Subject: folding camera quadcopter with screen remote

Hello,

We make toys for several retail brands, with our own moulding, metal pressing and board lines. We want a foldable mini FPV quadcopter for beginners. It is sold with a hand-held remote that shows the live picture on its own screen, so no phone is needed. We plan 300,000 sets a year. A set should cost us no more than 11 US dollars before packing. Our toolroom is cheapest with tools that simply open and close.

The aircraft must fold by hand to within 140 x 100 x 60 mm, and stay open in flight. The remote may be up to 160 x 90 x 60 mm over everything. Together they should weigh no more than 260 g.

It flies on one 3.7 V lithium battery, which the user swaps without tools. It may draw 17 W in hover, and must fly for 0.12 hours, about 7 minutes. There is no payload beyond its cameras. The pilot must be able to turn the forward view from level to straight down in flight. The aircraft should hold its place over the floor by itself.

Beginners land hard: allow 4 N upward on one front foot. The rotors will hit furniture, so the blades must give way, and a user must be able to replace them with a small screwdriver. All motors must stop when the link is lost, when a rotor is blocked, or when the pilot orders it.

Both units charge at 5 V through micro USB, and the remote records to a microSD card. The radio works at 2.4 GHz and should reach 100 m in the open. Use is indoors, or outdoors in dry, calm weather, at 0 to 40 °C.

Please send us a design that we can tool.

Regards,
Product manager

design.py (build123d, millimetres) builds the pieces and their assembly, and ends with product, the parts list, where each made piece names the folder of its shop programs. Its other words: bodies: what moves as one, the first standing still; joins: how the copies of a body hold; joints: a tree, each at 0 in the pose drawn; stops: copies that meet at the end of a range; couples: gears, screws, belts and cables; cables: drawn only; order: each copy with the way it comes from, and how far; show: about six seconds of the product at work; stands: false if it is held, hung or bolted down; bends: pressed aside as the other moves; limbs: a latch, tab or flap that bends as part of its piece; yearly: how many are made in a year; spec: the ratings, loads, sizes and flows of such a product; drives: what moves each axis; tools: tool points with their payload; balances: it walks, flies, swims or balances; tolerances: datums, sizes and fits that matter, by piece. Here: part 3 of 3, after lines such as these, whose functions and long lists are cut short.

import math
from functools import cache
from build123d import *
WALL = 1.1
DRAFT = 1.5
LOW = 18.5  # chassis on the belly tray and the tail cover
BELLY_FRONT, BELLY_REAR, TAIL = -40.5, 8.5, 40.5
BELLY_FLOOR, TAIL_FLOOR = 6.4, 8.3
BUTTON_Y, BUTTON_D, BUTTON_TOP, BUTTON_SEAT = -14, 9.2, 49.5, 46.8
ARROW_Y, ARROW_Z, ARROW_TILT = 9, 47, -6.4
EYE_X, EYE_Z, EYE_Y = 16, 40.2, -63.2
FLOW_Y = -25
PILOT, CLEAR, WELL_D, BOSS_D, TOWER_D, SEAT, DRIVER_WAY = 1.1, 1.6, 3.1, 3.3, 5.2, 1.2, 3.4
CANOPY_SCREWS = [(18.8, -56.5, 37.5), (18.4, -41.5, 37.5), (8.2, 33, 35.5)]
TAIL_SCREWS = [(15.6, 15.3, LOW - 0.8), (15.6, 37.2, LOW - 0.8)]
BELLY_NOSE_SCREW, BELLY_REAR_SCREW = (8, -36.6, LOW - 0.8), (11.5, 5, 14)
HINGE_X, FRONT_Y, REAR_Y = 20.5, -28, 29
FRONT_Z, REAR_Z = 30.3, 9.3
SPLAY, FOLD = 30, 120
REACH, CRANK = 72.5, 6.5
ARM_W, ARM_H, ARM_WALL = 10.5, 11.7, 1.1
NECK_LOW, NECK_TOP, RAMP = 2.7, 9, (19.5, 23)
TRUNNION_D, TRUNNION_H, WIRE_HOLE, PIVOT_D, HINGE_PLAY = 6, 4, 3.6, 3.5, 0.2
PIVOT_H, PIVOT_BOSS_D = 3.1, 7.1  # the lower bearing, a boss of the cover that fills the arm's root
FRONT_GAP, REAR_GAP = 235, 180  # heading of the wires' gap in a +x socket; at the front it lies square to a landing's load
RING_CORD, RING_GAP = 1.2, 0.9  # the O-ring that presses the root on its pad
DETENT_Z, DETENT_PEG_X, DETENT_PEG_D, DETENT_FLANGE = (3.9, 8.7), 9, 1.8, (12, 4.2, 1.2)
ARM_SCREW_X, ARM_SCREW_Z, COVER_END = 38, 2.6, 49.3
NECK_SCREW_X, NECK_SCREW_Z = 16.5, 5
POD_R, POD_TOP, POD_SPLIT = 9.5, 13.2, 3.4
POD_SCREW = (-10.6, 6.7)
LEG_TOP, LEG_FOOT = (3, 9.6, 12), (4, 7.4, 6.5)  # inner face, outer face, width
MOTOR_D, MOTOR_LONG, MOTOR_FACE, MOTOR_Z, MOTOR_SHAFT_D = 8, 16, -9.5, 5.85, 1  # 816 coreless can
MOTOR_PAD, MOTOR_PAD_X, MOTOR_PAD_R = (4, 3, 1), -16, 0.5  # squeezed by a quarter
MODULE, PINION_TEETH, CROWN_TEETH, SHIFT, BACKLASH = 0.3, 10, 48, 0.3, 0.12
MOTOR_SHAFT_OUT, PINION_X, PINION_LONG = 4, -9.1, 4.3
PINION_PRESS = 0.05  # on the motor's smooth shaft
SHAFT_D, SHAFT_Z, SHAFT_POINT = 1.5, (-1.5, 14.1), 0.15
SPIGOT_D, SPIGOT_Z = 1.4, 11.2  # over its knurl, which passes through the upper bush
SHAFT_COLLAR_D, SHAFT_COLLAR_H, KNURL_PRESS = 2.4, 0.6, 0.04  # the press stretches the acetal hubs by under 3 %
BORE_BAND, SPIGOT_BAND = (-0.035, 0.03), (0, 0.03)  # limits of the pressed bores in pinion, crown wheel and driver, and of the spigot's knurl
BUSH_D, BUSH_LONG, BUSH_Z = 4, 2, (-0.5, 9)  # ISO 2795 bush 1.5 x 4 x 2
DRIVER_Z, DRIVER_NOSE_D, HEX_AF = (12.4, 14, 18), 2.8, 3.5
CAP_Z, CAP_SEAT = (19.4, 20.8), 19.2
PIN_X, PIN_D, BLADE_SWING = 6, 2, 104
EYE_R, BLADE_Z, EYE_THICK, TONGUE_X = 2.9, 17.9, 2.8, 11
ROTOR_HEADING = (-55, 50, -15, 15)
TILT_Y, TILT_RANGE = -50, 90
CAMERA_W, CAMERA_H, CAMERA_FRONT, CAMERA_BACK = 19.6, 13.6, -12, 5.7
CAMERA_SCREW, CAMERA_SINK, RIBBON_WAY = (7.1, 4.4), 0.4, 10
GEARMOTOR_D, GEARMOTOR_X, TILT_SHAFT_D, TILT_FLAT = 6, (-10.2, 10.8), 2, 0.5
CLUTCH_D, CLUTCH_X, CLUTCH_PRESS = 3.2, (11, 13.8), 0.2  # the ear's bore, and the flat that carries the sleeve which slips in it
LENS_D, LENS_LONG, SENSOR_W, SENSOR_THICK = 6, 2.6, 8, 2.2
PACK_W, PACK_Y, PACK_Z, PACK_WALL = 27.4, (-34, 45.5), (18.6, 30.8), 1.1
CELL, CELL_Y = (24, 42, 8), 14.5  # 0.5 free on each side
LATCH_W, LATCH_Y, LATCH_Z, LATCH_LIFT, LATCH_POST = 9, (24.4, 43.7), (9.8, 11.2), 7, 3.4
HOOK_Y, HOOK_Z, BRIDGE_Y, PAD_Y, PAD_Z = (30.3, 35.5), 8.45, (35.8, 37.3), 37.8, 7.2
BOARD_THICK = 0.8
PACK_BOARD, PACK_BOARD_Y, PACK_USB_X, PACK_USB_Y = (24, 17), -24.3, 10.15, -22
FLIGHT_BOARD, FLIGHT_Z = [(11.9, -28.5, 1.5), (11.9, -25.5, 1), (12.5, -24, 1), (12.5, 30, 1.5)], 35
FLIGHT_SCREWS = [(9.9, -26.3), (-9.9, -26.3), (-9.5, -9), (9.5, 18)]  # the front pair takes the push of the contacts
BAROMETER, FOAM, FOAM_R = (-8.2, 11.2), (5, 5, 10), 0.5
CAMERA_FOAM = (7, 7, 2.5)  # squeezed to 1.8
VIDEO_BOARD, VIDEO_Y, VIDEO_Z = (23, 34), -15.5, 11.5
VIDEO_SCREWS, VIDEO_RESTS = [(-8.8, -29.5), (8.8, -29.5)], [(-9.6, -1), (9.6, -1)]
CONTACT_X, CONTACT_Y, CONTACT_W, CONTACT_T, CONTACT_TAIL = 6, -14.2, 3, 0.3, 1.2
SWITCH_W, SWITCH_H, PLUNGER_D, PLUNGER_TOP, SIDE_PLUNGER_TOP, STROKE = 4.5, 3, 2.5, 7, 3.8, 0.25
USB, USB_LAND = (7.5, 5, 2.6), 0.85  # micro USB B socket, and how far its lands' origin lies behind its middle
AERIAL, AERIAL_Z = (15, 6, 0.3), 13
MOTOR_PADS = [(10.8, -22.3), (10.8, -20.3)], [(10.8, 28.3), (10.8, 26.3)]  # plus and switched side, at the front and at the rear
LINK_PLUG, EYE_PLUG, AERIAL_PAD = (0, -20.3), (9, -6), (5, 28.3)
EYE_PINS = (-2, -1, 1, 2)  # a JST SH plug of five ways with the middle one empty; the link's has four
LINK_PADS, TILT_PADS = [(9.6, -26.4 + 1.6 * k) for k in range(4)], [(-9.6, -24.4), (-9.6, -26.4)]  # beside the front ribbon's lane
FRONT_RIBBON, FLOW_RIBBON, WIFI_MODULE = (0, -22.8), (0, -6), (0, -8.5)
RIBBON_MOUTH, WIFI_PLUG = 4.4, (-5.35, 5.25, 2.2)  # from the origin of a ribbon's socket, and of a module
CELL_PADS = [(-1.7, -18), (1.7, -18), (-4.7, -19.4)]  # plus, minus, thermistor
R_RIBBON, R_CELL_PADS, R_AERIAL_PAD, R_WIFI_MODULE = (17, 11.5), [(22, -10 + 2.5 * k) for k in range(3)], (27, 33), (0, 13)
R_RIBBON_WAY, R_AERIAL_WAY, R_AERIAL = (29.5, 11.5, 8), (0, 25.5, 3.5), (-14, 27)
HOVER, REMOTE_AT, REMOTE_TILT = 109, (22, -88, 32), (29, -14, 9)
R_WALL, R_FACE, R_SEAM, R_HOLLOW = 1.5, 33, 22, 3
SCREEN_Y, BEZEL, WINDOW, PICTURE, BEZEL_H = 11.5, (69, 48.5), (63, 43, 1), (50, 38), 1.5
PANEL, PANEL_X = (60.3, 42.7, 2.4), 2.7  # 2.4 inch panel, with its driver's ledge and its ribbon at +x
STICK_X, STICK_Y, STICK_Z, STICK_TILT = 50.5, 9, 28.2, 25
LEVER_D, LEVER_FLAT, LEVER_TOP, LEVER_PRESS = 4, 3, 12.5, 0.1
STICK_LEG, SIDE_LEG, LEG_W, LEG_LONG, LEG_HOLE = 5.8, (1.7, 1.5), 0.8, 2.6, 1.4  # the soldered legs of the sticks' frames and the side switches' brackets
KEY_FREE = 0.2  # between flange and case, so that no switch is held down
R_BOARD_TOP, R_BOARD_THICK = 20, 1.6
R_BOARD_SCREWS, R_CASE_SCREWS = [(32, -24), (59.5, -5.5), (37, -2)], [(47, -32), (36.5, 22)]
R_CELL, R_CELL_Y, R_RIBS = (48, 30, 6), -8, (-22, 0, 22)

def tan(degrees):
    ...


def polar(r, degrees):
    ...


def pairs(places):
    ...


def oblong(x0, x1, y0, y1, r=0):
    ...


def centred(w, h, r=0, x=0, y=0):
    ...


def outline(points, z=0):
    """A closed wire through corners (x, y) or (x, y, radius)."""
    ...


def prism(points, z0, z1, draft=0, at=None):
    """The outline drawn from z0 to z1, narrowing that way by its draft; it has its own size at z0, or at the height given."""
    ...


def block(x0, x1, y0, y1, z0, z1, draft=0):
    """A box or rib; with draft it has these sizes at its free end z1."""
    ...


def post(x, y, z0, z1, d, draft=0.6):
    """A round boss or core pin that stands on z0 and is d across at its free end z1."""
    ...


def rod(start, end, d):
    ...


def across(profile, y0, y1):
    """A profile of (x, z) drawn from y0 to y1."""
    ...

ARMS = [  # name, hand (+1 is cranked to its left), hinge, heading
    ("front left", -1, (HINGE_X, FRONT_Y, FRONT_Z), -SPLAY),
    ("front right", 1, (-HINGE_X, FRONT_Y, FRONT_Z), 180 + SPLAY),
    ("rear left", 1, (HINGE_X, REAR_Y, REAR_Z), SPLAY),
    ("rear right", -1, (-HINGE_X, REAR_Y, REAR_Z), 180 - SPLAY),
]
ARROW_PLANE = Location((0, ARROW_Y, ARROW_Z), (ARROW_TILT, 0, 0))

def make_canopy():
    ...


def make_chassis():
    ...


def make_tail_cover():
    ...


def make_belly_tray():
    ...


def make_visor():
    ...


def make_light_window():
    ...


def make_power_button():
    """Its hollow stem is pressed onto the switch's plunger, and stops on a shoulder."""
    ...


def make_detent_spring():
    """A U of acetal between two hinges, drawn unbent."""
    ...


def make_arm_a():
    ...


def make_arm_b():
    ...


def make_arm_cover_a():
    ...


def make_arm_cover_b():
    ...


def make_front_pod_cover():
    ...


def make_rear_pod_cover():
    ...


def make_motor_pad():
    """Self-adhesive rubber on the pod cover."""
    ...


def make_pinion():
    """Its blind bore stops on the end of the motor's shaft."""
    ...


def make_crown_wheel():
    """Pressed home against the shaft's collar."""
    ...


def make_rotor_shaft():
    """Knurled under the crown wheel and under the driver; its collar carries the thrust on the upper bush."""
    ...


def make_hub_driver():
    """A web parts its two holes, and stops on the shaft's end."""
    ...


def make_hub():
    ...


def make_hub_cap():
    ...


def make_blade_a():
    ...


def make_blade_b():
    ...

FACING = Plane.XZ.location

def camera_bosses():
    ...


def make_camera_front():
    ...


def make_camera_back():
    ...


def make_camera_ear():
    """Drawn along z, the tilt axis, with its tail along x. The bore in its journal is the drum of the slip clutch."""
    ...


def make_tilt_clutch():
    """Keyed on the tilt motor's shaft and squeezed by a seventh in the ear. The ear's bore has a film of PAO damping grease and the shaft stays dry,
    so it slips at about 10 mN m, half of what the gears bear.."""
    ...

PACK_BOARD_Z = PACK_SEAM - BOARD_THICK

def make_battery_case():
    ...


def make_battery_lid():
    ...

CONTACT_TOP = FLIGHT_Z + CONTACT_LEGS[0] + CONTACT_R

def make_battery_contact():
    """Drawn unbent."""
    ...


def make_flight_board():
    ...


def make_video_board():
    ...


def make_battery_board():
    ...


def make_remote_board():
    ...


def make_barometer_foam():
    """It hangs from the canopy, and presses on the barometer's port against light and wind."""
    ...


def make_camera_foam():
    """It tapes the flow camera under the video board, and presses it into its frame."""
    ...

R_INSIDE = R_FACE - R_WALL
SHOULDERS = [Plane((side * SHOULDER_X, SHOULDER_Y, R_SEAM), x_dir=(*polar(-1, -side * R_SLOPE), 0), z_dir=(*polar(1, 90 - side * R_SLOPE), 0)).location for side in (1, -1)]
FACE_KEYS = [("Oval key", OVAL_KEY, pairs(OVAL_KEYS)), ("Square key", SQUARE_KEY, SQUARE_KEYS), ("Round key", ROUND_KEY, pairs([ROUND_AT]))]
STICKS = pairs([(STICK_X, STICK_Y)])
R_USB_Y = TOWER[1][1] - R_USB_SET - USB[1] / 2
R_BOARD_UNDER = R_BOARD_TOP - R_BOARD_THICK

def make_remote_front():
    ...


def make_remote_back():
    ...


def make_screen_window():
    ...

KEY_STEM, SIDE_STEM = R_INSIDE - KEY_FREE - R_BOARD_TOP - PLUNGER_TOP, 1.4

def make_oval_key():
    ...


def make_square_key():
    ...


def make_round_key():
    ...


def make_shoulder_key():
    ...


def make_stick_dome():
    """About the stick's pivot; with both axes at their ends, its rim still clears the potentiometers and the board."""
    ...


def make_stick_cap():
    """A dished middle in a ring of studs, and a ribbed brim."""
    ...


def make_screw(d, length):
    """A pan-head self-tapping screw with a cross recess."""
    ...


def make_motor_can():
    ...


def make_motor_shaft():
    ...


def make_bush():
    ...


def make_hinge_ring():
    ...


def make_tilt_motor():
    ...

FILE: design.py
def make_tilt_shaft():
    face = GEARMOTOR_X[1]
    with BuildPart() as shaft:
        add(post(0, 0, face - 3.95, CLUTCH_X[1], TILT_SHAFT_D, 0))
        add(block(-2, 2, TILT_FLAT, 2, CLUTCH_X[0], face + 4), mode=Mode.SUBTRACT)
    return shaft.part


def make_camera_module():
    """The sensor's holder stands behind z = 0, and the lens before it."""
    with BuildPart() as module:
        Box(SENSOR_W, SENSOR_W, SENSOR_THICK, align=(Align.CENTER, Align.CENTER, Align.MAX))
        add(post(0, 0, 0, LENS_LONG - 1, LENS_D, 0))
        add(post(0, 0, LENS_LONG - 0.9, LENS_LONG - 1.6, 2.4, 60), mode=Mode.SUBTRACT)
    return module.part


def make_strain_relief():
    """A dab of silicone over the joints of a motor's two leads; it has no shape of its own."""
    with BuildPart() as dab:
        with BuildSketch():
            SlotCenterToCenter(2, 1.9, rotation=90)
        extrude(amount=1.2)
        fillet(dab.edges().group_by(Axis.Z)[-1], 0.4)
        with GridLocations(0, 2, 1, 2):
            Hole(0.38)
    return dab.part


def make_lamp():
    with BuildPart() as lamp:
        with BuildSketch(Plane.XZ):
            add(Face(outline([(0, 0), (1.9, 0), (1.9, 1), (1.5, 1), (1.5, 5.16, 1.45), (0, 5.16)])))
        revolve(axis=Axis.Z)
        with Locations(pairs([(1.25, 0, -2)])):
            Box(0.5, 0.5, 4)
    return lamp.part


def slab(size, r):
    with BuildPart() as part:
        Box(*size, align=(Align.CENTER, Align.CENTER, Align.MIN))
        fillet(part.edges().filter_by(Axis.Y if size[1] > size[0] else Axis.X), r)
    return part.part


def make_key_switch():
    with BuildPart() as switch:
        Box(SWITCH_W, SWITCH_W, SWITCH_H, align=(Align.CENTER, Align.CENTER, Align.MIN))
        add(post(0, 0, SWITCH_H, SWITCH_H - 1.5 - STROKE, 2.6, 0), mode=Mode.SUBTRACT)
    return switch.part


def make_plunger(top):
    with BuildPart() as plunger:
        add(post(0, 0, SWITCH_H - 1.5, top, PLUNGER_D, 0))
    return plunger.part


def make_side_switch():
    """Its plunger lies level with the seam."""
    with BuildPart() as switch:
        add(block(-SWITCH_W / 2, SWITCH_W / 2, R_BOARD_TOP - R_SEAM, R_SEAM - R_BOARD_TOP, 0, SWITCH_H))
        with Locations(pairs([(SIDE_LEG[0], R_BOARD_TOP - R_SEAM - LEG_LONG / 2, SIDE_LEG[1])])):
            Box(LEG_W, LEG_LONG, LEG_W)
        add(post(0, 0, SWITCH_H, SWITCH_H - 1.5 - STROKE, 2.6, 0), mode=Mode.SUBTRACT)
    return switch.part


def make_stick_module():
    """The gimbal with its two potentiometers and four legs, about the pivot."""
    foot = R_BOARD_TOP - STICK_Z
    with BuildPart() as module:
        add(block(-6.5, 6.5, -6.5, 6.5, foot, 3))
        add([block(6.5, 9, -4.5, 4.5, foot, 2.5), block(-4.5, 4.5, -9, -6.5, foot, 2.5)])
        with Locations((0, 0, foot - LEG_LONG / 2)), GridLocations(2 * STICK_LEG, 2 * STICK_LEG, 2, 2):
            Box(LEG_W, LEG_W, LEG_LONG)
        add([block(-5.1, 5.1, -5.7, 5.7, foot + 1.2, 4), rod((-6, 0, 0), (6, 0, 0), 2.1)], mode=Mode.SUBTRACT)
    return module.part


def make_stick_yoke():
    with BuildPart() as yoke:
        add([block(-5, 5, -3.6, 3.6, -2, 2), rod((-5.9, 0, 0), (5.9, 0, 0), 2)])
        add([block(-3.8, 3.8, -2.1, 2.1, -3, 3), rod((0, -3.1, 0), (0, 3.1, 0), 2.1)], mode=Mode.SUBTRACT)
    return yoke.part


def make_stick_lever():
    with BuildPart() as lever:
        add([rod((0, -3, 0), (0, 3, 0), 2), prism(centred(LEVER_FLAT, LEVER_D, 1), -2, LEVER_TOP)])
    return lever.part


def make_aerial():
    with BuildPart() as aerial:
        with BuildSketch():
            RectangleRounded(AERIAL[0], AERIAL[1], 0.5)
        extrude(amount=AERIAL[2])
    return aerial.part


def make_usb_socket():
    """Its mouth faces +y."""
    with BuildPart() as socket:
        add(across(oblong(-USB[0] / 2, USB[0] / 2, 0, USB[2], 0.6), -USB[1] / 2, USB[1] / 2))
        add(across(oblong(-3.45, 3.45, 0.35, USB[2] - 0.35, 0.4), -1, USB[1]), mode=Mode.SUBTRACT)
        add(block(-2.5, 2.5, -1.5, 1.7, 1.3, 1.9))
    return socket.part


# ---- Places

AIR, REMOTE = Pos(0, 0, HOVER), Location(REMOTE_AT, REMOTE_TILT)
UPWARD = Rot(180, 0, 0)  # a screw that is driven from below
HANDS = [hand for _, hand, _, _ in ARMS]
ROOTS = [AIR * Location(hinge, (0, 0, heading)) for _, _, hinge, heading in ARMS]
PODS = [root * Pos(REACH, hand * CRANK) for root, hand in zip(ROOTS, HANDS)]
MOTORS = [pod * Plane((MOTOR_FACE, 0, MOTOR_Z), x_dir=(0, 0, -1), z_dir=(1, 0, 0)).location for pod in PODS]
ROTORS = [pod * Rot(0, 0, heading - arm[3]) for pod, heading, arm in zip(PODS, ROTOR_HEADING, ARMS)]
BLADES = [[rotor * Rot(0, 0, turn) * Pos(PIN_X, 0, BLADE_Z) for turn in (0, 180)] for rotor in ROTORS]
CAMERA = AIR * Pos(0, TILT_Y, LOW) * FACING
EARS = [AIR * Plane((0, TILT_Y, LOW), x_dir=(0, 1, 0), z_dir=(side, 0, 0)).location for side in (1, -1)]
FLIGHT_TOP, VIDEO_TOP = FLIGHT_Z + BOARD_THICK, VIDEO_Z + BOARD_THICK
KEY_SPOTS = [(name, x, y) for name, _, places in FACE_KEYS for x, y in places]
SHOULDER_SEAT = -R_WALL - 0.15 - KEY_FREE
SIDE_SWITCH_SEAT = SHOULDER_SEAT - SIDE_STEM - SIDE_PLUNGER_TOP
FRAME_LEGS = [[(x + u * STICK_LEG, y + v * STICK_LEG) for u in (1, -1) for v in (1, -1)] for x, y in STICKS]
FRAME_LEGS += [[tuple((at * Pos(u * SIDE_LEG[0], 0, SIDE_SWITCH_SEAT + SIDE_LEG[1])).position)[:2] for u in (1, -1)] for at in SHOULDERS]
BELLY_AERIAL = Pos(0, BELLY_REAR - 0.1 - WALL - (LOW - AERIAL_Z) * tan(DRAFT), AERIAL_Z) * Rot(90 - DRAFT, 0, 0)
SWITCHES = [AIR * Pos(0, BUTTON_Y, FLIGHT_TOP), *(REMOTE * Pos(x, y, R_BOARD_TOP) for _, x, y in KEY_SPOTS)]
SIDE_SWITCHES = [REMOTE * at * Pos(0, 0, SIDE_SWITCH_SEAT) for at in SHOULDERS]
PIVOTS = [REMOTE * Pos(x, y, STICK_Z) for x, y in STICKS]
PACK_SOCKET = AIR * Plane((PACK_USB_X, PACK_USB_Y, PACK_BOARD_Z), x_dir=(0, 1, 0), z_dir=(0, 0, -1)).location
DABS = [AIR * Pos(x, y, FLIGHT_TOP) for x, y in pairs([(a[0], (a[1] + b[1]) / 2) for a, b in MOTOR_PADS])]
DABS += [AIR * Pos(TILT_PADS[0][0], (TILT_PADS[0][1] + TILT_PADS[1][1]) / 2, VIDEO_TOP)]
SHELL_SCREWS = pairs([*CANOPY_SCREWS, *TAIL_SCREWS, BELLY_NOSE_SCREW, BELLY_REAR_SCREW])


def make_cell():
    return slab(CELL, 1.5)


def make_remote_cell():
    return slab(R_CELL, 1.5)


def make_screen_panel():
    return slab(PANEL, 0.2)


def keys_at(name):
    return [REMOTE * Pos(x, y, R_INSIDE - KEY_FREE) for kind, x, y in KEY_SPOTS if kind == name]


def of_hand(places, hand):
    return [at for at, its in zip(places, HANDS) if its == hand]


def copies(piece, places):
    return [at * piece for at in places]


if __name__ == "__main__":
    shell_screw, short_screw, remote_screw = make_screw(1.4, 5), make_screw(1.4, 4), make_screw(2.2, 6.5)
    assembly = Compound(children=[
        AIR * make_chassis(),  # Chassis-1
        AIR * make_canopy(),  # Canopy-1
        AIR * make_tail_cover(),  # Tail cover-1
        AIR * make_belly_tray(),  # Belly tray-1
        AIR * make_visor(),  # Visor-1
        *copies(make_lamp(), [AIR * Pos(x, EYE_Y + 1, EYE_Z) * FACING * Rot(0, 0, 90) for x in (EYE_X, -EYE_X)]),  # Eye lamp
        AIR * Pos(0, ARROW_Y, ARROW_Z) * make_light_window(),  # Light window-1
        AIR * Pos(0, BUTTON_Y, 0) * make_power_button(),  # Power button-1
        *copies(make_detent_spring(), [AIR * Pos(0, y, z + DETENT_Z[0]) for y, z in ((FRONT_Y, FRONT_Z), (REAR_Y, REAR_Z))]),  # Detent spring
        *copies(shell_screw, [AIR * Pos(x, y, face - SEAT) * UPWARD for x, y, face in SHELL_SCREWS]),  # Shell screw
        *copies(make_arm_a(), of_hand(ROOTS, -1)),  # Arm A
        *copies(make_arm_b(), of_hand(ROOTS, 1)),  # Arm B
        *copies(make_hinge_ring(), [root * Pos(0, 0, NECK_TOP + RING_GAP / 2) for root in ROOTS]),  # Hinge ring
        *copies(make_arm_cover_a(), of_hand(ROOTS, -1)),  # Arm cover A
        *copies(make_arm_cover_b(), of_hand(ROOTS, 1)),  # Arm cover B
        *copies(make_front_pod_cover(), PODS[:2]),  # Front pod cover
        *copies(make_rear_pod_cover(), PODS[2:]),  # Rear pod cover
        *copies(shell_screw, [pod * Pos(x, y, z - SEAT) * UPWARD for pod in PODS for x, y, z in ((ARM_SCREW_X - REACH, 0, ARM_SCREW_Z), (*POD_SCREW, POD_SPLIT), (POD_SCREW[0], -POD_SCREW[1], POD_SPLIT))]),  # Arm screw
        *copies(short_screw, [pod * Pos(NECK_SCREW_X - REACH, 0, NECK_SCREW_Z - SEAT) * UPWARD for pod in PODS]),  # Neck screw
        *copies(make_motor_pad(), [pod * Pos(MOTOR_PAD_X, 0, ARM_WALL) for pod in PODS]),  # Motor pad
        *copies(make_motor_can(), MOTORS),  # Motor
        *copies(make_motor_shaft(), MOTORS),  # Motor shaft
        *copies(make_pinion(), [at * Pos(0, 0, PINION_X - MOTOR_FACE) for at in MOTORS]),  # Pinion
        *copies(make_crown_wheel(), PODS),  # Crown wheel
        *copies(make_rotor_shaft(), PODS),  # Rotor shaft
        *copies(make_bush(), [pod * Pos(0, 0, z) for pod in PODS for z in BUSH_Z]),  # Bush
        *copies(make_hub_driver(), ROTORS),  # Hub driver
        *copies(make_hub(), ROTORS),  # Hub
        *copies(make_blade_a(), sum(of_hand(BLADES, -1), [])),  # Blade A
        *copies(make_blade_b(), sum(of_hand(BLADES, 1), [])),  # Blade B
        *copies(make_hub_cap(), ROTORS),  # Hub cap
        *copies(short_screw, [rotor * Pos(0, 0, CAP_SEAT) for rotor in ROTORS]),  # Hub screw
        CAMERA * make_camera_front(),  # Camera front-1
        CAMERA * make_camera_back(),  # Camera back-1
        CAMERA * Pos(0, 0, -CAMERA_FRONT - 1.7) * make_camera_module(),  # Front camera-1
        *copies(make_screw(1.2, 8), [CAMERA * Pos(x, y, CAMERA_SINK - CAMERA_BACK) * UPWARD for x, y in camera_bosses()]),  # Camera screw
        EARS[0] * make_tilt_motor(),  # Tilt motor-1
        EARS[0] * make_tilt_shaft(),  # Tilt shaft-1
        EARS[0] * make_tilt_clutch(),  # Tilt clutch-1
        *copies(make_camera_ear(), EARS),  # Camera ear
        AIR * Pos(0, FLOW_Y, BELLY_FLOOR + WALL) * UPWARD * make_camera_module(),  # Flow camera-1
        AIR * Pos(0, 0, VIDEO_Z) * make_video_board(),  # Video board-1
        AIR * Pos(0, FLOW_Y, VIDEO_Z - CAMERA_FOAM[2]) * make_camera_foam(),  # Camera foam-1
        *copies(make_aerial(), [AIR * BELLY_AERIAL, REMOTE * Pos(*R_AERIAL, R_HOLLOW + R_WALL)]),  # Video aerial
        AIR * Pos(0, 0, FLIGHT_Z) * make_flight_board(),  # Flight board-1
        AIR * ARROW_PLANE * Pos(BAROMETER[0], BAROMETER[1] - ARROW_Y + 1, -WALL - FOAM[2]) * make_barometer_foam(),  # Barometer foam-1
        *copies(make_strain_relief(), DABS),  # Strain relief
        *copies(short_screw, [AIR * Pos(x, y, z) for screws, z in ((FLIGHT_SCREWS, FLIGHT_TOP), (VIDEO_SCREWS, VIDEO_TOP)) for x, y in screws]),  # Board screw
        *copies(make_battery_contact(), [AIR * Plane((x, y, CONTACT_TOP), x_dir=(0, 0, -1), z_dir=(0, -1, 0)).location for x, y in pairs([(CONTACT_X, CONTACT_Y)])]),  # Battery contact
        AIR * make_battery_case(),  # Battery case-1
        AIR * make_battery_lid(),  # Battery lid-1
        AIR * Pos(0, CELL_Y, PACK_Z[0] + PACK_WALL) * make_cell(),  # Flight cell-1
        AIR * Pos(0, 0, PACK_BOARD_Z + BOARD_THICK) * Rot(0, 180, 0) * make_battery_board(),  # Battery board-1
        *copies(make_usb_socket(), [PACK_SOCKET, REMOTE * Pos(0, R_USB_Y, R_BOARD_TOP)]),  # Charging socket
        REMOTE * make_remote_front(),  # Remote front-1
        REMOTE * make_remote_back(),  # Remote back-1
        REMOTE * Pos(0, SCREEN_Y, R_FACE + BEZEL_H - WINDOW[2]) * make_screen_window(),  # Screen window-1
        REMOTE * Pos(PANEL_X, SCREEN_Y, R_INSIDE - PANEL[2]) * make_screen_panel(),  # Screen panel-1
        REMOTE * Pos(0, 0, R_BOARD_UNDER) * make_remote_board(),  # Remote board-1
        REMOTE * Pos(0, R_CELL_Y, R_HOLLOW + R_WALL) * make_remote_cell(),  # Remote cell-1
        *copies(make_oval_key(), keys_at("Oval key")),  # Oval key
        *copies(make_square_key(), keys_at("Square key")),  # Square key
        *copies(make_round_key(), keys_at("Round key")),  # Round key
        *copies(make_shoulder_key(), [REMOTE * at * Pos(0, 0, SHOULDER_SEAT) for at in SHOULDERS]),  # Shoulder key
        *copies(make_key_switch(), SWITCHES),  # Key switch
        *copies(make_plunger(PLUNGER_TOP), SWITCHES),  # Key plunger
        *copies(make_side_switch(), SIDE_SWITCHES),  # Side switch
        *copies(make_plunger(SIDE_PLUNGER_TOP), SIDE_SWITCHES),  # Side plunger
        *copies(make_stick_module(), PIVOTS),  # Stick module
        *copies(make_stick_yoke(), PIVOTS),  # Stick yoke
        *copies(make_stick_lever(), PIVOTS),  # Stick lever
        *copies(make_stick_dome(), PIVOTS),  # Stick dome
        *copies(make_stick_cap(), PIVOTS),  # Stick cap
        *copies(remote_screw, [REMOTE * Pos(x, y, R_BOARD_UNDER) * UPWARD for x, y in pairs(R_BOARD_SCREWS)]),  # Remote board screw
        *copies(remote_screw, [REMOTE * Pos(x, y, R_SEAM - 1 - R_WALL) * UPWARD for x, y in pairs(R_CASE_SCREWS)]),  # Remote case screw
    ])


# ---- The product

UP, DOWN = [0, 0, 1], [0, 0, -1]
GREY, DARK, BLACK, BLUE = "#b4b5b7 plastic", "#2a2a2c plastic", "#34363b plastic", "#1c22c8 plastic"
BEND = 3.3  # diameters
STOWED = [(80, 92, -86), (80, 92, -88)]  # hub and blades, at the front and at the rear


def spot(at, *point):
    return [round(v, 3) for v in (at * Pos(*point)).position]


def way(at, *direction):
    return [round(v, 5) for v in (at * Pos(*direction)).position - at.position]

def named(piece, numbers):
    return [f"{piece}-{n}" for n in numbers]


def put(names, direction=None, travel=20):
    step = {"put": [names] if isinstance(names, str) else names}
    return step if direction is None else {**step, "from": direction, "travel": travel}


def group(name, *steps):
    return {"group": name, "steps": list(steps)}


def made(name, material, finish, **more):
    return {name: {"folder": name.lower().replace(" ", "_"), "material": material, "finish": finish, **more}}


def bought(names, what, finish, material, *grams):
    return {name: {"bought": what, "finish": finish, "material": material, "grams": g} for name, g in zip(names, grams)}


def wire(finish, d, *runs):
    """A lead along runs of (body, place, corners); it takes each corner with the least radius that it bears."""
    route = [(body, (at * Pos(*p)).position) for body, at, corners in runs for p in corners]
    through = []
    for k, (body, here) in enumerate(route):
        ways = [(b - a).normalized() for (_, a), (_, b) in zip(route[max(k - 1, 0):k + 1], route[max(k, 1):k + 2])]
        leg = max(BEND * d, 1) * tan(ways[0].get_angle(ways[-1]) / 2)
        spots = [(here - ways[0] * leg, ways[0]), (here + ways[1] * leg, ways[1])] if leg > 0.05 else [(here, ways[0])]
        through += [[body, [round(v, 2) for v in p], [round(v, 3) for v in heading]] for p, heading in spots]
    return {"d": d, "finish": finish, "through": through}


def motor_lead(k, pole):
    """From the motor past the cover's bosses, through the neck and up the trunnion, to its pad on the flight board."""
    name, hand, (x, y, z), _ = ARMS[k]
    side, apart = math.copysign(1, x), (1, -1)[pole]
    (u, v), rear = MOTOR_PADS[k // 2][pole], REACH + MOTOR_FACE - MOTOR_LONG
    root, over_boss = polar(0.5 * apart, 116), NECK_LOW + PIVOT_H + 0.9
    arm = [(rear, CRANK + 1.2 * apart, MOTOR_Z), (rear - 2.5, CRANK + 1.2 * apart, MOTOR_Z), (ARM_SCREW_X + 2, CRANK + 2.9 * apart, MOTOR_Z), (ARM_SCREW_X - 3, CRANK + 2.9 * apart, MOTOR_Z),
           (RAMP[1], CRANK + 2.4 * apart, MOTOR_Z), (NECK_SCREW_X - 2, CRANK + 2.4 * apart, over_boss), (*root, over_boss)]
    out, top = z + NECK_TOP + TRUNNION_H + 2.1, FLIGHT_TOP + 3.2
    if k < 2:
        through_gap = [Vector(along_gap, 0.5 * apart).rotate(Axis.Z, FRONT_GAP) for along_gap in (0, 6 - 0.4 * pole)]
        body = [(x + side * p.X, y + p.Y, out) for p in through_gap]
        body += [(side * (12.6 + 0.8 * pole), y - 3.5 + 0.4 * pole, out), (side * (u + 0.9 * pole), v - 3, out), (side * u, v, out - 3)]
    else:
        body = [(x, y + 0.5 * apart, out), (side * 15, y + 0.5 * apart, out), (side * 15, y + 0.5 * apart, top), (side * (u - 1), v, top)]
    colour = (("white", "black"), ("red", "blue"))[hand > 0][pole]
    return wire(f"{colour} plastic", 0.7, (f"{name} arm", ROOTS[k], [(a, hand * b, c) for a, b, c in arm]), ("frame", AIR, [*body, (side * u, v, FLIGHT_TOP)]))


def stowed(k):
    """A rotor with its hub across the arm and both blades laid along it."""
    name, hand, _, heading = ARMS[k]
    hub, first, second = STOWED[k // 2]
    return {f"{name} rotor": (hand * hub - ROTOR_HEADING[k] + heading + 180) % 360 - 180, f"{name} blade 1": hand * first, f"{name} blade 2": hand * second}


bodies, joins, joints, stops, couples, drives, bends, cables = {"frame": ["Chassis-1"]}, [], [], [], [], [], [], []
arm_groups, rotor_steps, stow = [], [], {}

for k, (name, hand, hinge, _) in enumerate(ARMS):
    n, letter, nth = k + 1, "A" if hand < 0 else "B", HANDS[:k + 1].count(hand)
    arm, cover, pod_cover = f"Arm {letter}-{nth}", f"Arm cover {letter}-{nth}", f"{('Front', 'Rear')[k // 2]} pod cover-{k % 2 + 1}"
    lower, upper = named("Bush", (2 * n - 1, 2 * n))
    screws, blades = [f"Neck screw-{n}", *named("Arm screw", range(3 * n - 2, 3 * n + 1))], named(f"Blade {letter}", (2 * nth - 1, 2 * nth))
    motor, motor_shaft, pinion, crown, shaft, driver, hub, cap, hub_screw = (f"{p}-{n}" for p in ("Motor", "Motor shaft", "Pinion", "Crown wheel", "Rotor shaft", "Hub driver", "Hub", "Hub cap", "Hub screw"))
    spring, ring, pad = f"Detent spring-{k // 2 + 1}", f"Hinge ring-{n}", f"Motor pad-{n}"
    bodies |= {f"{name} arm": [arm, cover, pod_cover, pad, ring, motor, lower, upper, *screws], f"{name} armature": [motor_shaft, pinion], f"{name} rotor": [shaft, crown, driver, hub, cap, hub_screw]}
    joins += [[lower, pod_cover, "press"], [upper, arm, "press"], [pinion, motor_shaft, "press"], [crown, shaft, "press"], [driver, shaft, "press"], [pad, pod_cover, "glue"]]
    # The rear arms fold first, and open last: the front legs pass where they stand.
    first = stowed(k) | (stowed(k + 2) | {f"{ARMS[k + 2][0]} fold": FOLD} if k < 2 else {})
    stow |= stowed(k)
    joints += [
        {"name": f"{name} fold", "type": "hinge", "on": "frame", "moves": f"{name} arm", "at": spot(ROOTS[k], 0, 0, MOTOR_Z), "axis": [0, 0, -hand], "range": [0, FOLD], "after": first, "holds_by": [spring, arm]},
        {"name": f"{name} rotor", "type": "hinge", "on": f"{name} arm", "moves": f"{name} rotor", "at": spot(PODS[k], 0, 0, MOTOR_Z), "axis": UP},
        {"name": f"{name} motor", "type": "hinge", "on": f"{name} arm", "moves": f"{name} armature", "at": spot(MOTORS[k], 0, 0, -4), "axis": way(MOTORS[k], 0, 0, 1)},
    ]
    for j, (blade, at) in enumerate(zip(blades, BLADES[k]), 1):
        bodies[f"{name} blade {j}"] = [blade]
        joints.append({"name": f"{name} blade {j}", "type": "hinge", "on": f"{name} rotor", "moves": f"{name} blade {j}", "at": spot(at, 0, 0, 0), "axis": UP, "range": [-BLADE_SWING, BLADE_SWING]})
    stops += [{"joint": f"{name} fold", "at": 0, "between": [arm, ("Chassis-1", "Tail cover-1")[k // 2]]}, {"joint": f"{name} fold", "at": FOLD, "between": [arm, ("Canopy-1", "Tail cover-1")[k // 2]]}]
    bends.append([spring, arm])
    couples.append({"follows": f"{name} motor", "drive": f"{name} rotor", "ratio": -CROWN_TEETH / PINION_TEETH, "between": [pinion, crown]})
    # 0.7 mN m rated and 1.2 at most from the motor, through 48 : 10 at 85 %. With 120 g the rotor hovers at 6,700 rpm, 0.3 N and 2.8 mN m.
    # With the losses of cell, contacts and leads it reaches 7,600 rpm and 0.39 N at 3.7 V, and 8,400 rpm and 0.47 N on a full cell.
    drives.append({"joint": f"{name} rotor", "by": [motor, motor_shaft], "rated": 0.0028, "peak": 0.0049, "speed": 45600, "brake": False})
    arm_groups += [
        group(f"{name} motor", put([motor, motor_shaft]), put(pinion, way(MOTORS[k], 0, 0, 1), 6)),
        group(f"{name} shaft", put(shaft), put(crown, DOWN, 12)),
        group(f"{name} pod cover", put(pod_cover), put(lower, UP, 8), put(pad, UP, 8)),
        group(f"{name} arm", put(arm), put(upper, DOWN, 14), put(f"@{name} motor", DOWN, 14), put(f"@{name} shaft", DOWN, 20), put(cover, DOWN, 8), put(screws[:2], DOWN, 8),
              put(f"@{name} pod cover", DOWN, 12), put(screws[2:], DOWN, 10), put(driver, UP, 6), put(ring, UP, 6)),
    ]
    rotor_steps += [put(hub, UP, 6), put(blades, UP, 6), put(cap, UP, 6), put(hub_screw, UP, 8)]

# The camera, the battery and its latch
bodies |= {"camera": ["Camera front-1", "Camera back-1", "Front camera-1", "Tilt motor-1", "Camera screw-1", "Camera screw-2"],
           "battery": ["Battery case-1", "Battery lid-1", "Flight cell-1", "Battery board-1", "Charging socket-1"]}
joints += [
    {"name": "camera tilt", "type": "hinge", "on": "frame", "moves": "camera", "at": spot(CAMERA, 0, 0, 0), "axis": [1, 0, 0], "range": [0, TILT_RANGE]},
    {"name": "battery", "type": "slide", "on": "frame", "moves": "battery", "at": spot(AIR, 0, 0, sum(PACK_Z) / 2), "axis": [0, 1, 0], "range": [0, 80], "comes_out": True,
     "after": {"latch": LATCH_LIFT}, "holds_by": ["Battery case-1", "Tail cover-1"]},
]
stops += [{"joint": "camera tilt", "at": angle, "between": [half, "Camera ear-1"]} for angle, half in ((0, "Camera back-1"), (TILT_RANGE, "Camera front-1"))]
# The clutch sets the peak: it slips at either stop and under a knock.
drives.append({"joint": "camera tilt", "by": ["Tilt shaft-1", "Tilt motor-1"], "rated": 0.008, "peak": 0.01, "speed": 60, "brake": False})
bends += [[contact, "Battery board-1"] for contact in named("Battery contact", (1, 2))]

# Keys and sticks
KEYS = [("power key", "Power button-1")]
KEYS += [(f"{name.lower()} {n}", f"{name}-{n}") for name, _, places in FACE_KEYS for n in range(1, len(places) + 1)]
KEYS += [(f"shoulder key {n}", f"Shoulder key-{n}") for n in (1, 2)]
KEY_UNITS = [named("Key switch", [n]) + named("Key plunger", [n]) for n in range(1, len(SWITCHES) + 1)] + [[f"Side switch-{n}", f"Side plunger-{n}"] for n in (1, 2)]
for (name, cap), (switch, plunger), at in zip(KEYS, KEY_UNITS, SWITCHES + SIDE_SWITCHES):
    bodies[name] = [cap, plunger]  # on the remote the cap only lies on the plunger, caught by its flange, and the switch's own spring returns both
    joints.append({"name": name, "type": "slide", "on": "frame", "moves": name, "at": spot(at, 0, 0, SWITCH_H), "axis": way(at, 0, 0, -1), "range": [0, STROKE], "holds_by": [switch, plunger]})
    stops.append({"joint": name, "at": STROKE, "between": [plunger, switch]})
    joins.append([switch, "Flight board-1" if name == "power key" else "Remote board-1", "solder"])
for n, (name, at) in enumerate(zip(("right stick", "left stick"), PIVOTS), 1):
    module, yoke, lever, dome, cap = (f"Stick {part}-{n}" for part in ("module", "yoke", "lever", "dome", "cap"))
    bodies |= {f"{name} yoke": [yoke], name: [lever, dome, cap]}
    swivel = {"type": "hinge", "at": spot(at, 0, 0, 0), "range": [-STICK_TILT, STICK_TILT]}
    joints += [{"name": f"{name} forward", "on": "frame", "moves": f"{name} yoke", "axis": way(at, -1, 0, 0), "holds_by": [module, yoke], **swivel},
               {"name": f"{name} sideways", "on": f"{name} yoke", "moves": name, "axis": way(at, 0, 1, 0), "holds_by": [yoke, lever], **swivel}]
    joins += [[module, "Remote board-1", "solder"], [dome, lever, "press"], [cap, dome, "glue"]]

joins += [
    ["Eye lamp-1", "Visor-1", "glue"], ["Eye lamp-2", "Visor-1", "glue"], ["Light window-1", "Canopy-1", "glue"],
    ["Front camera-1", "Camera front-1", "glue"], ["Tilt motor-1", "Camera back-1", "glue"], ["Tilt clutch-1", "Tilt shaft-1", "press"], ["Tilt clutch-1", "Camera ear-1", "press"],
    ["Flow camera-1", "Camera foam-1", "glue"], ["Camera foam-1", "Video board-1", "glue"], ["Power button-1", "Key plunger-1", "press"],
    ["Video aerial-1", "Belly tray-1", "glue"], ["Video aerial-2", "Remote back-1", "glue"],
    ["Barometer foam-1", "Canopy-1", "glue"], ["Battery contact-1", "Flight board-1", "solder"], ["Battery contact-2", "Flight board-1", "solder"],
    ["Battery lid-1", "Battery case-1", "weld"], ["Flight cell-1", "Battery case-1", "glue"], ["Charging socket-1", "Battery board-1", "solder"],
    *([dab, "Flight board-1", "glue"] for dab in named("Strain relief", range(1, 5))), ["Strain relief-5", "Video board-1", "glue"],
    ["Charging socket-2", "Remote board-1", "solder"], ["Screen window-1", "Remote front-1", "glue"], ["Screen panel-1", "Remote front-1", "glue"], ["Remote cell-1", "Remote back-1", "glue"],
]

# Rails of the aircraft
#   VBAT  3.7 V, 4.6 A in hover and 7.8 A at most: the cell, through the battery board's protection and the two contacts, to the flight board; it returns through the shunt R21
#   VSW   3.7 V, 0.6 A: VBAT through the power key's switch Q5; eye lamps, flight regulator and converter
#   3.0 V, 50 mA: U5 of the flight board; controller, gyroscope, barometer, transceiver, shunt amplifier and top lamp
#   3.3 V, 0.5 A: the buck-boost converter U6 of the flight board, which holds it while full throttle pulls VSW under 3 V; by the link to the Wi-Fi module and the tilt motor
#   2.8 V and 1.5 V, 40 mA each: U3 and U4 of the video board, from 3.3 V; cameras
#   VBUS  5 V, 0.5 A: the battery's own socket, to its charger
# Rails of the remote
#   VBAT and VSW  3.7 V, 0.4 A: the cell, and its power key's switch Q1; backlight
#   3.3 V, 0.35 A: U4; Wi-Fi module, transceiver, screen, card and sticks
#   VBUS  5 V, 0.5 A: the socket, to the charger
# Drivers and inputs
#   Rotor motors, 1.25 A each in hover and 1.9 A at full speed: Q1 to Q4 of the flight board, two 28 AWG leads each through arm and trunnion
#   Sense: each motor, seen from its shaft's end, turns against its rotor, seen from above. Arms A, with clockwise rotors, take anticlockwise motors (white plus, black minus); arms B take clockwise ones (red plus, blue minus)
#   Stall: the controller reads the shunt through the amplifier U7, 0.1 V an ampere; a blocked rotor adds 4 A and more to what the throttle asks, and it drops all four gates
#   Stop: the power key pulls the controller's reset, whatever the firmware does; its outputs float, and resistors pull the gates and HOLD down
#   Tilt motor, 80 mA: the bridge U5 of the video board, two leads beside the front ribbon
#   Front and flow cameras: sockets J2 and J3 of the video board, a ribbon each
#   Gyroscope, barometer and power key: on the flight board, at its controller
#   Eye lamps: Q7 of the flight board, two leads each to the five-way plug J3
#   Thermistors: the chargers, by each cell's third lead
#   Sticks and keys: on the remote board, at its module; the screen by a ribbon through the board, to J3 on its back
#   Video aerials: a coaxial lead each, plugged on the Wi-Fi module
cables += [motor_lead(k, pole) for k in range(len(ARMS)) for pole in (0, 1)]
LINK_Y, LANE_Z = PACK_Y[0] - 1.4, 42.3
for n, (x, pole) in enumerate((x, pole) for x in (EYE_X, -EYE_X) for pole in (1, -1)):
    lane, pin, z = 7 - 0.7 * n, EYE_PLUG[1] + EYE_PINS[n], EYE_Z + 1.25 * pole
    across_head = [(x, EYE_Y + 5, z), (x, EYE_Y + 8, z), (lane, -48 - 0.8 * n, LANE_Z)]
    cables.append(wire(f"{'red' if pole > 0 else 'black'} plastic", 0.6, ("frame", AIR, [*across_head, (lane, pin - 2.5, LANE_Z), (EYE_PLUG[0], pin, LANE_Z), (EYE_PLUG[0], pin, FLIGHT_TOP)])))
for n, (colour, (u, v)) in enumerate(zip(("red", "black", "yellow", "white"), LINK_PADS)):
    x, y, z = 1.5 - n, LINK_PLUG[1], LOW - 1.2
    cables.append(wire(f"{colour} plastic", 0.6, ("frame", AIR, [(x, y, FLIGHT_TOP), (x, y, LANE_Z), (x, LINK_Y, LANE_Z), (x, LINK_Y, z), (u, v, z), (u, v, VIDEO_TOP)])))
# The front ribbon, 9.5 wide, hangs in a loop behind the front wall, which pays out 5 mm as the camera tilts. The tilt motor's leads lie on it, and the link passes over both.
SLOT_Z, CAMERA_EXIT, RIBBON_Z = LOW - 4.2, TILT_Y + CAMERA_BACK + 1.2, VIDEO_TOP + 1.2


def service_loop(x, inside):
    """The loop's corners, for what lies so far inside the ribbon."""
    return [(x, BELLY_FRONT - 1.3, LOW - 1.6 + inside), (x, BELLY_FRONT + 2.4 + inside, LOW - 1.6 + inside), (x, BELLY_FRONT + 2.4 + inside, 8.8 + inside),
            (x, -33.4 - inside, 8.8 + inside), (x, -33.4 - inside, RIBBON_Z + 2 * inside)]


cables.append(wire("#b8731f plastic", 0.2, ("camera", AIR, [(0, TILT_Y + CAMERA_FRONT + 1.7 + SENSOR_THICK, LOW - 3), (0, TILT_Y - 5, SLOT_Z - 0.3), (0, CAMERA_EXIT, SLOT_Z - 0.3)]),
                   ("frame", AIR, [*service_loop(0, 0), (0, FRONT_RIBBON[1] - RIBBON_MOUTH, RIBBON_Z), (0, FRONT_RIBBON[1] - 1, VIDEO_TOP)])))
for n, (colour, (u, v)) in enumerate(zip(("red", "black"), TILT_PADS)):
    x, y, cap, over = -3.4 - 0.7 * n, TILT_Y + 0.3 - 0.6 * n, GEARMOTOR_X[0] - 0.3, LOW + GEARMOTOR_D / 2 + 0.9
    round_can = [(cap, y, LOW + 1), (cap, y, over), (x - 2.5, y, over), (x, TILT_Y + 3.8, over - 1), (x, TILT_Y + 3.8, SLOT_Z + 0.3), (x, CAMERA_EXIT, SLOT_Z + 0.3)]
    cables.append(wire(f"{colour} plastic", 0.45, ("camera", AIR, round_can), ("frame", AIR, [*service_loop(x, 0.6), (x, -30, LOW - 3), (u, v, LOW - 2), (u, v, VIDEO_TOP)])))
VIDEO_PLUG, R_VIDEO_PLUG = (Vector(*module, top) + Vector(WIFI_PLUG) for module, top in ((WIFI_MODULE, VIDEO_TOP), (R_WIFI_MODULE, R_BOARD_TOP)))
# The screen's ribbon stands out through the board as this comes down, and is plugged in from the open back.
SCREEN_RIBBON = [(PANEL_X + PANEL[0] / 2, R_INSIDE - 2), (PANEL_X + PANEL[0] / 2 + 0.6, R_INSIDE - 5), (R_RIBBON_WAY[0], R_INSIDE - 7), (R_RIBBON_WAY[0], R_BOARD_UNDER - 8),
                 (R_RIBBON_WAY[0] - 4, R_BOARD_UNDER - 8), (R_RIBBON_WAY[0] - 4, R_BOARD_UNDER - 1), (R_RIBBON[0] + RIBBON_MOUTH, R_BOARD_UNDER - 1), (R_RIBBON[0] + 1, R_BOARD_UNDER)]
cables += [
    wire("#b8731f plastic", 0.2, ("frame", AIR, [(0, FLOW_Y + SENSOR_W / 2, 9.3), (0, -14, 9.3), (0, FLOW_RIBBON[1] - RIBBON_MOUTH, VIDEO_Z - 1), (0, FLOW_RIBBON[1] - 1, VIDEO_Z)])),
    wire("white plastic", 0.6, ("frame", AIR, [(*AERIAL_PAD, FLIGHT_TOP), (*AERIAL_PAD, FLIGHT_TOP + 4.5), (AERIAL_PAD[0], AERIAL_PAD[1] - 27, FLIGHT_TOP + 4.5)])),
    wire("black plastic", 0.8, ("frame", AIR, [tuple(VIDEO_PLUG), (VIDEO_PLUG.X, 3, VIDEO_PLUG.Z), (0, 3, VIDEO_PLUG.Z), tuple((BELLY_AERIAL * Pos(3, 0, AERIAL[2])).position)])),
    wire("#b8731f plastic", 0.2, ("frame", REMOTE, [(x, SCREEN_Y, z) for x, z in SCREEN_RIBBON])),
    # Both aerials of the remote lie in its back, toward the aircraft and clear of the screen and the board's copper.
    wire("white plastic", 0.6, ("frame", REMOTE, [(*R_AERIAL_PAD, R_BOARD_UNDER), (*R_AERIAL_PAD, R_BOARD_UNDER - 9), (R_AERIAL_PAD[0] - 21, R_AERIAL_PAD[1] - 4, R_BOARD_UNDER - 9)])),
    wire("black plastic", 0.8, ("frame", REMOTE, [tuple(R_VIDEO_PLUG), (*R_AERIAL_WAY[:2], R_VIDEO_PLUG.Z), (*R_AERIAL_WAY[:2], 13), (R_AERIAL_WAY[0], 11, 13), (R_AERIAL[0], 11, 13),
                                                  (R_AERIAL[0], R_AERIAL[1] - 7, 6), (*R_AERIAL, R_HOLLOW + R_WALL + AERIAL[2])])),
]
for colour, d, start, (u, v), (x, y) in zip(("red", "black", "yellow"), (1.2, 1.2, 0.5), (1.7, -1.7, 3), CELL_PADS, R_CELL_PADS):
    z, low = PACK_Z[0] + 5.5, R_HOLLOW + R_WALL + R_CELL[2] - 2.5
    cables.append(wire(f"{colour} plastic", d, ("battery", AIR, [(start, CELL_Y - CELL[1] / 2, z), (start, v, z), (-u, v, PACK_BOARD_Z)])))
    # The remote's leads run the length of its cell, so that the back can be laid aside.
    end, lane = -R_CELL[0] / 2, y - 10.5
    loop = [(end, lane, low), (end - 3.5, lane, low), (end - 3.5, lane, low + 7), (0, lane, low + 7), (x, y, low + 7), (x, y, R_BOARD_UNDER)]
    cables.append(wire(f"{colour} plastic", 0.9, ("frame", REMOTE, loop)))

AFT, FACE, BACK = [0, 1, 0], way(REMOTE, 0, 0, 1), way(REMOTE, 0, 0, -1)
order = [
    *arm_groups,
    group("flight board", put("Flight board-1"), put(KEY_UNITS[0], UP, 5), put(named("Battery contact", (1, 2)), DOWN, 5), put("Power button-1", UP, 6)),
    group("visor", put("Visor-1"), put(named("Eye lamp", (1, 2)), AFT, 8)),
    group("canopy", put("Canopy-1"), put("Light window-1", DOWN), put("Barometer foam-1", DOWN)),
    group("tail cover", put("Tail cover-1"), put("Detent spring-2", UP, 8)),
    group("tilt motor", put(["Tilt motor-1", "Tilt shaft-1"]), put("Tilt clutch-1", [1, 0, 0], 5)),
    group("camera", put("Camera front-1"), put("Front camera-1", AFT, 14), put("@tilt motor", AFT, 8), put("Camera back-1", AFT, 8),
          put(named("Camera screw", (1, 2)), AFT, 10), put("Camera ear-1", [1, 0, 0], 6), put("Camera ear-2", [-1, 0, 0], 6)),
    # The flow camera is plugged in and taped on while both sides of the video board lie open.
    group("video board", put("Video board-1"), put("Camera foam-1", DOWN, 5), put("Flow camera-1", DOWN, 5)),
    group("belly", put("Belly tray-1"), put("Video aerial-1", UP, 12), put("@video board", UP, 14), put(named("Board screw", (5, 6)), UP, 14), put("@camera", UP, 12), put("Strain relief-5", UP, 8)),
    group("battery board", put("Battery board-1"), put("Charging socket-1", DOWN, 5)),
    group("battery", put("Battery case-1"), put("Flight cell-1", UP, 14), put("@battery board", UP, 8), put("Battery lid-1", UP, 5)),
    group("remote board", put("Remote board-1"), *(put(unit, FACE, 6) for unit in KEY_UNITS[1:]), put("Charging socket-2", FACE, 6),
          *(put([f"Stick {part}-{n}" for part in ("module", "yoke", "lever")], FACE, 6) for n in (1, 2)), put(named("Stick dome", (1, 2)), FACE, 14)),
    group("remote back", put("Remote back-1"), put(["Remote cell-1", "Video aerial-2"], FACE, 25)),
    group("remote", put("Remote front-1"), put("Screen window-1", FACE, 5), put("Screen panel-1", BACK, 12), put([cap for _, cap in KEYS[1:]], BACK, 14), put("@remote board", BACK, 30),
          put(named("Remote board screw", range(1, 7)), BACK, 10), put("@remote back", BACK, 10), put(named("Remote case screw", range(1, 5)), BACK, 32), put(named("Stick cap", (1, 2)), FACE, 6)),
    put("Chassis-1"), put("Detent spring-1", UP, 8), put("@flight board", UP, 14), put(named("Board screw", range(1, 5)), UP, 10),
    put("@rear left arm", DOWN, 16), put("@rear right arm", DOWN, 16), put("@tail cover", DOWN, 16), put(named("Shell screw", range(7, 11)), DOWN, 16),
    put("@belly", DOWN, 20), put(named("Shell screw", range(11, 15)), DOWN, 18),
    # The canopy goes on last: the leads of all four arms are soldered under it, and the link and the eyes plugged in.
    put("@front left arm", UP, 14), put("@front right arm", UP, 14), put(named("Strain relief", range(1, 5)), UP, 6), put("@visor", UP, 12), put("@canopy", UP, 22), put(named("Shell screw", range(1, 7)), DOWN, 40),
    *rotor_steps, put("@battery", AFT, 80), put("@remote", [0, -1, 0], 100),
]


def spun(turns):
    return {f"{name} rotor": stow[f"{name} rotor"] + hand * 360 * turns for name, hand, _, _ in ARMS}


BLADES_IN = {joint: angle for joint, angle in stow.items() if "blade" in joint}

product = {
    "name": "Folding camera quadcopter with screen remote",
    "yearly": 300000,
    "pieces": {
        **{k: v for name in ("Canopy", "Chassis", "Tail cover", "Belly tray", "Power button", "Arm A", "Arm B", "Arm cover A", "Arm cover B", "Front pod cover", "Rear pod cover",
                             "Camera front", "Camera back", "Camera ear") for k, v in made(name, "ABS", GREY).items()},
        **{k: v for name in ("Hub", "Hub cap", "Battery case", "Battery lid") for k, v in made(name, "ABS", DARK).items()},
        **{k: v for name in ("Remote front", "Remote back") for k, v in made(name, "ABS", BLACK).items()},
        **{k: v for name in ("Oval key", "Square key", "Round key", "Shoulder key", "Stick dome", "Stick cap") for k, v in made(name, "ABS", "black plastic").items()},
        **made("Visor", "PC", BLUE), **made("Light window", "PC", BLUE), **made("Screen window", "PC", "clear"),
        **made("Blade A", "PP", DARK), **made("Blade B", "PP", DARK),
        **made("Detent spring", "acetal (POM)", "white plastic", flexible=True), **made("Pinion", "PA6", "white plastic"),
        **made("Crown wheel", "acetal (POM)", "white plastic"), **made("Hub driver", "acetal (POM)", "white plastic"),
        **made("Rotor shaft", "stainless steel 304", "stainless steel"), **made("Battery contact", "phosphor bronze", "gold", flexible=True),
        **made("Tilt clutch", "silicone", "white rubber"), **made("Camera foam", "foam", "black foam"),
        **made("Barometer foam", "foam", "black foam"), **made("Motor pad", "rubber EPDM", "black rubber"),
        **{k: v for name in ("Flight board", "Video board", "Battery board", "Remote board") for k, v in made(name, "FR4", "green").items()},
        "Shell screw": {"bought": "TAPPING 1.4x5"}, "Arm screw": {"bought": "TAPPING 1.4x5"}, "Hub screw": {"bought": "TAPPING 1.4x4"}, "Board screw": {"bought": "TAPPING 1.4x4"},
        "Neck screw": {"bought": "TAPPING 1.4x4"}, "Camera screw": {"bought": "TAPPING 1.2x8"}, "Remote board screw": {"bought": "TAPPING 2.2x6.5"}, "Remote case screw": {"bought": "TAPPING 2.2x6.5"},
        "Eye lamp": {"bought": "LED 3", "finish": "white plastic"},
        **bought(("Motor", "Motor shaft"), "coreless brushed motor 816, 8 x 16, 3.7 V 6 W, 60000 rpm without load", "nickel", "steel", 3.8, 0.11),
        **bought(("Tilt motor", "Tilt shaft"), "planetary gear motor 6 x 21, 700:1, 3 V 0.2 W", "black plastic", "plastic", 1.2, 0.1),
        **bought(["Bush"], "oiled sintered bronze bush ISO 2795 1.5 x 4 x 2", "bronze", "sintered bronze", 0.14),
        **bought(["Hinge ring"], "silicone O-ring 6 x 1.2, 50 Shore A, greased", "white rubber", "silicone", 0.03),
        **bought(["Strain relief"], "white silicone compound from a tube", "white rubber", "silicone", 0.01),
        **bought(["Front camera"], "camera module 1280 x 720 on a 0.5 pitch ribbon, 2.8 V", "black plastic", "plastic", 0.5),
        **bought(["Flow camera"], "camera module 640 x 480 on a 0.5 pitch ribbon, 2.8 V", "black plastic", "plastic", 0.5),
        **bought(["Flight cell"], "lithium polymer pouch cell 802442, 3.7 V 650 mAh 25 C, with 10 k thermistor", "aluminium", "aluminium", 16),
        **bought(["Remote cell"], "lithium polymer pouch cell 603048, 3.7 V 900 mAh, with protection board and thermistor", "aluminium", "aluminium", 18),
        **bought(["Video aerial"], "adhesive 2.4 GHz film aerial 15 x 6, with coaxial lead and plug", "black plastic", "plastic", 0.2),
        **bought(["Charging socket"], "micro USB B socket, 5 V 1 A", "nickel", "steel", 0.2),
        **bought(["Screen panel"], "TFT display panel 2.4 inch 320 x 240 with backlight, 3.3 V 0.25 W", "#3f6f9c plastic", "glass", 11),
        **bought(("Key switch", "Key plunger"), "tactile switch 4.5 x 4.5 x 7, 1.6 N, with return spring", "black plastic", "plastic", 0.08, 0.02),
        **bought(("Side switch", "Side plunger"), "right-angle tactile switch 4.5 x 4 x 3.8, 1.6 N, with bracket and return spring", "black plastic", "plastic", 0.08, 0.02),
        **bought(("Stick module", "Stick yoke", "Stick lever"), "thumb stick with two 10 k potentiometers and centring spring", "nickel", "steel", 3.5, 0.4, 0.3),
    },
    "tolerances": {name: {"features": [{"at": [d / 2, 0, z], "size": list(band)}]} for name, d, z, band in (
        ("Pinion", MOTOR_SHAFT_D - PINION_PRESS, PINION_LONG / 2, BORE_BAND), ("Crown wheel", SHAFT_D - KNURL_PRESS, MOTOR_Z, BORE_BAND),
        ("Hub driver", SPIGOT_D - KNURL_PRESS, DRIVER_Z[0], BORE_BAND), ("Rotor shaft", SPIGOT_D, DRIVER_Z[0], SPIGOT_BAND))},
    "bodies": bodies,
    "joins": joins,
    "joints": joints,
    "stops": stops,
    "couples": couples,
    "limbs": [{"name": "latch", "of": "Battery case-1", "box": [[-LATCH_W / 2 - 0.3, LATCH_Y[0] + 0.2, PAD_Z - 1.5], [LATCH_W / 2 + 0.3, LATCH_Y[1] + 0.3, LATCH_Z[1] + 0.3]],
               "at": spot(AIR, 0, LATCH_Y[0] + 0.2, sum(LATCH_Z) / 2), "axis": [1, 0, 0], "range": [0, LATCH_LIFT]}],
    "bends": bends,
    "drives": drives,
    "tools": [{"on": "Camera front-1", "at": spot(CAMERA, 0, 0, -CAMERA_FRONT), "payload_kg": 0}],
    "cables": cables,
    "order": order,
    "balances": True,
    "stands": False,
    "show": [
        {"move": {"power key": STROKE}, "light": True, "seconds": 0.3},
        {"move": {**spun(4), "power key": 0, "left stick forward": STICK_TILT, "camera tilt": TILT_RANGE}, "seconds": 1.6, "steady": True},
        {"move": {**spun(8), "left stick forward": 0, "right stick sideways": STICK_TILT, "camera tilt": 0}, "seconds": 1.6, "steady": True},
        {"move": {**BLADES_IN, "right stick sideways": 0}, "seconds": 0.4},
        *({"move": {f"{name} fold": angle for name, *_ in pair}, "seconds": 0.6} for pair, angle in ((ARMS[2:], FOLD), (ARMS[:2], FOLD), (ARMS[:2], 0), (ARMS[2:], 0))),
        {"move": dict.fromkeys(BLADES_IN, 0), "seconds": 0.3},
    ],
    # The load is a hard landing on one front leg.
    "spec": {"grams": 230, "volts": 3.7, "watts": 17, "run_hours": 0.12,
             "loads": [{"on": "Front pod cover-1", "newtons": 4, "way": UP, "at": spot(PODS[0], sum(LEG_FOOT[:2]) / 2, 0, -FRONT_Z)}]},
}
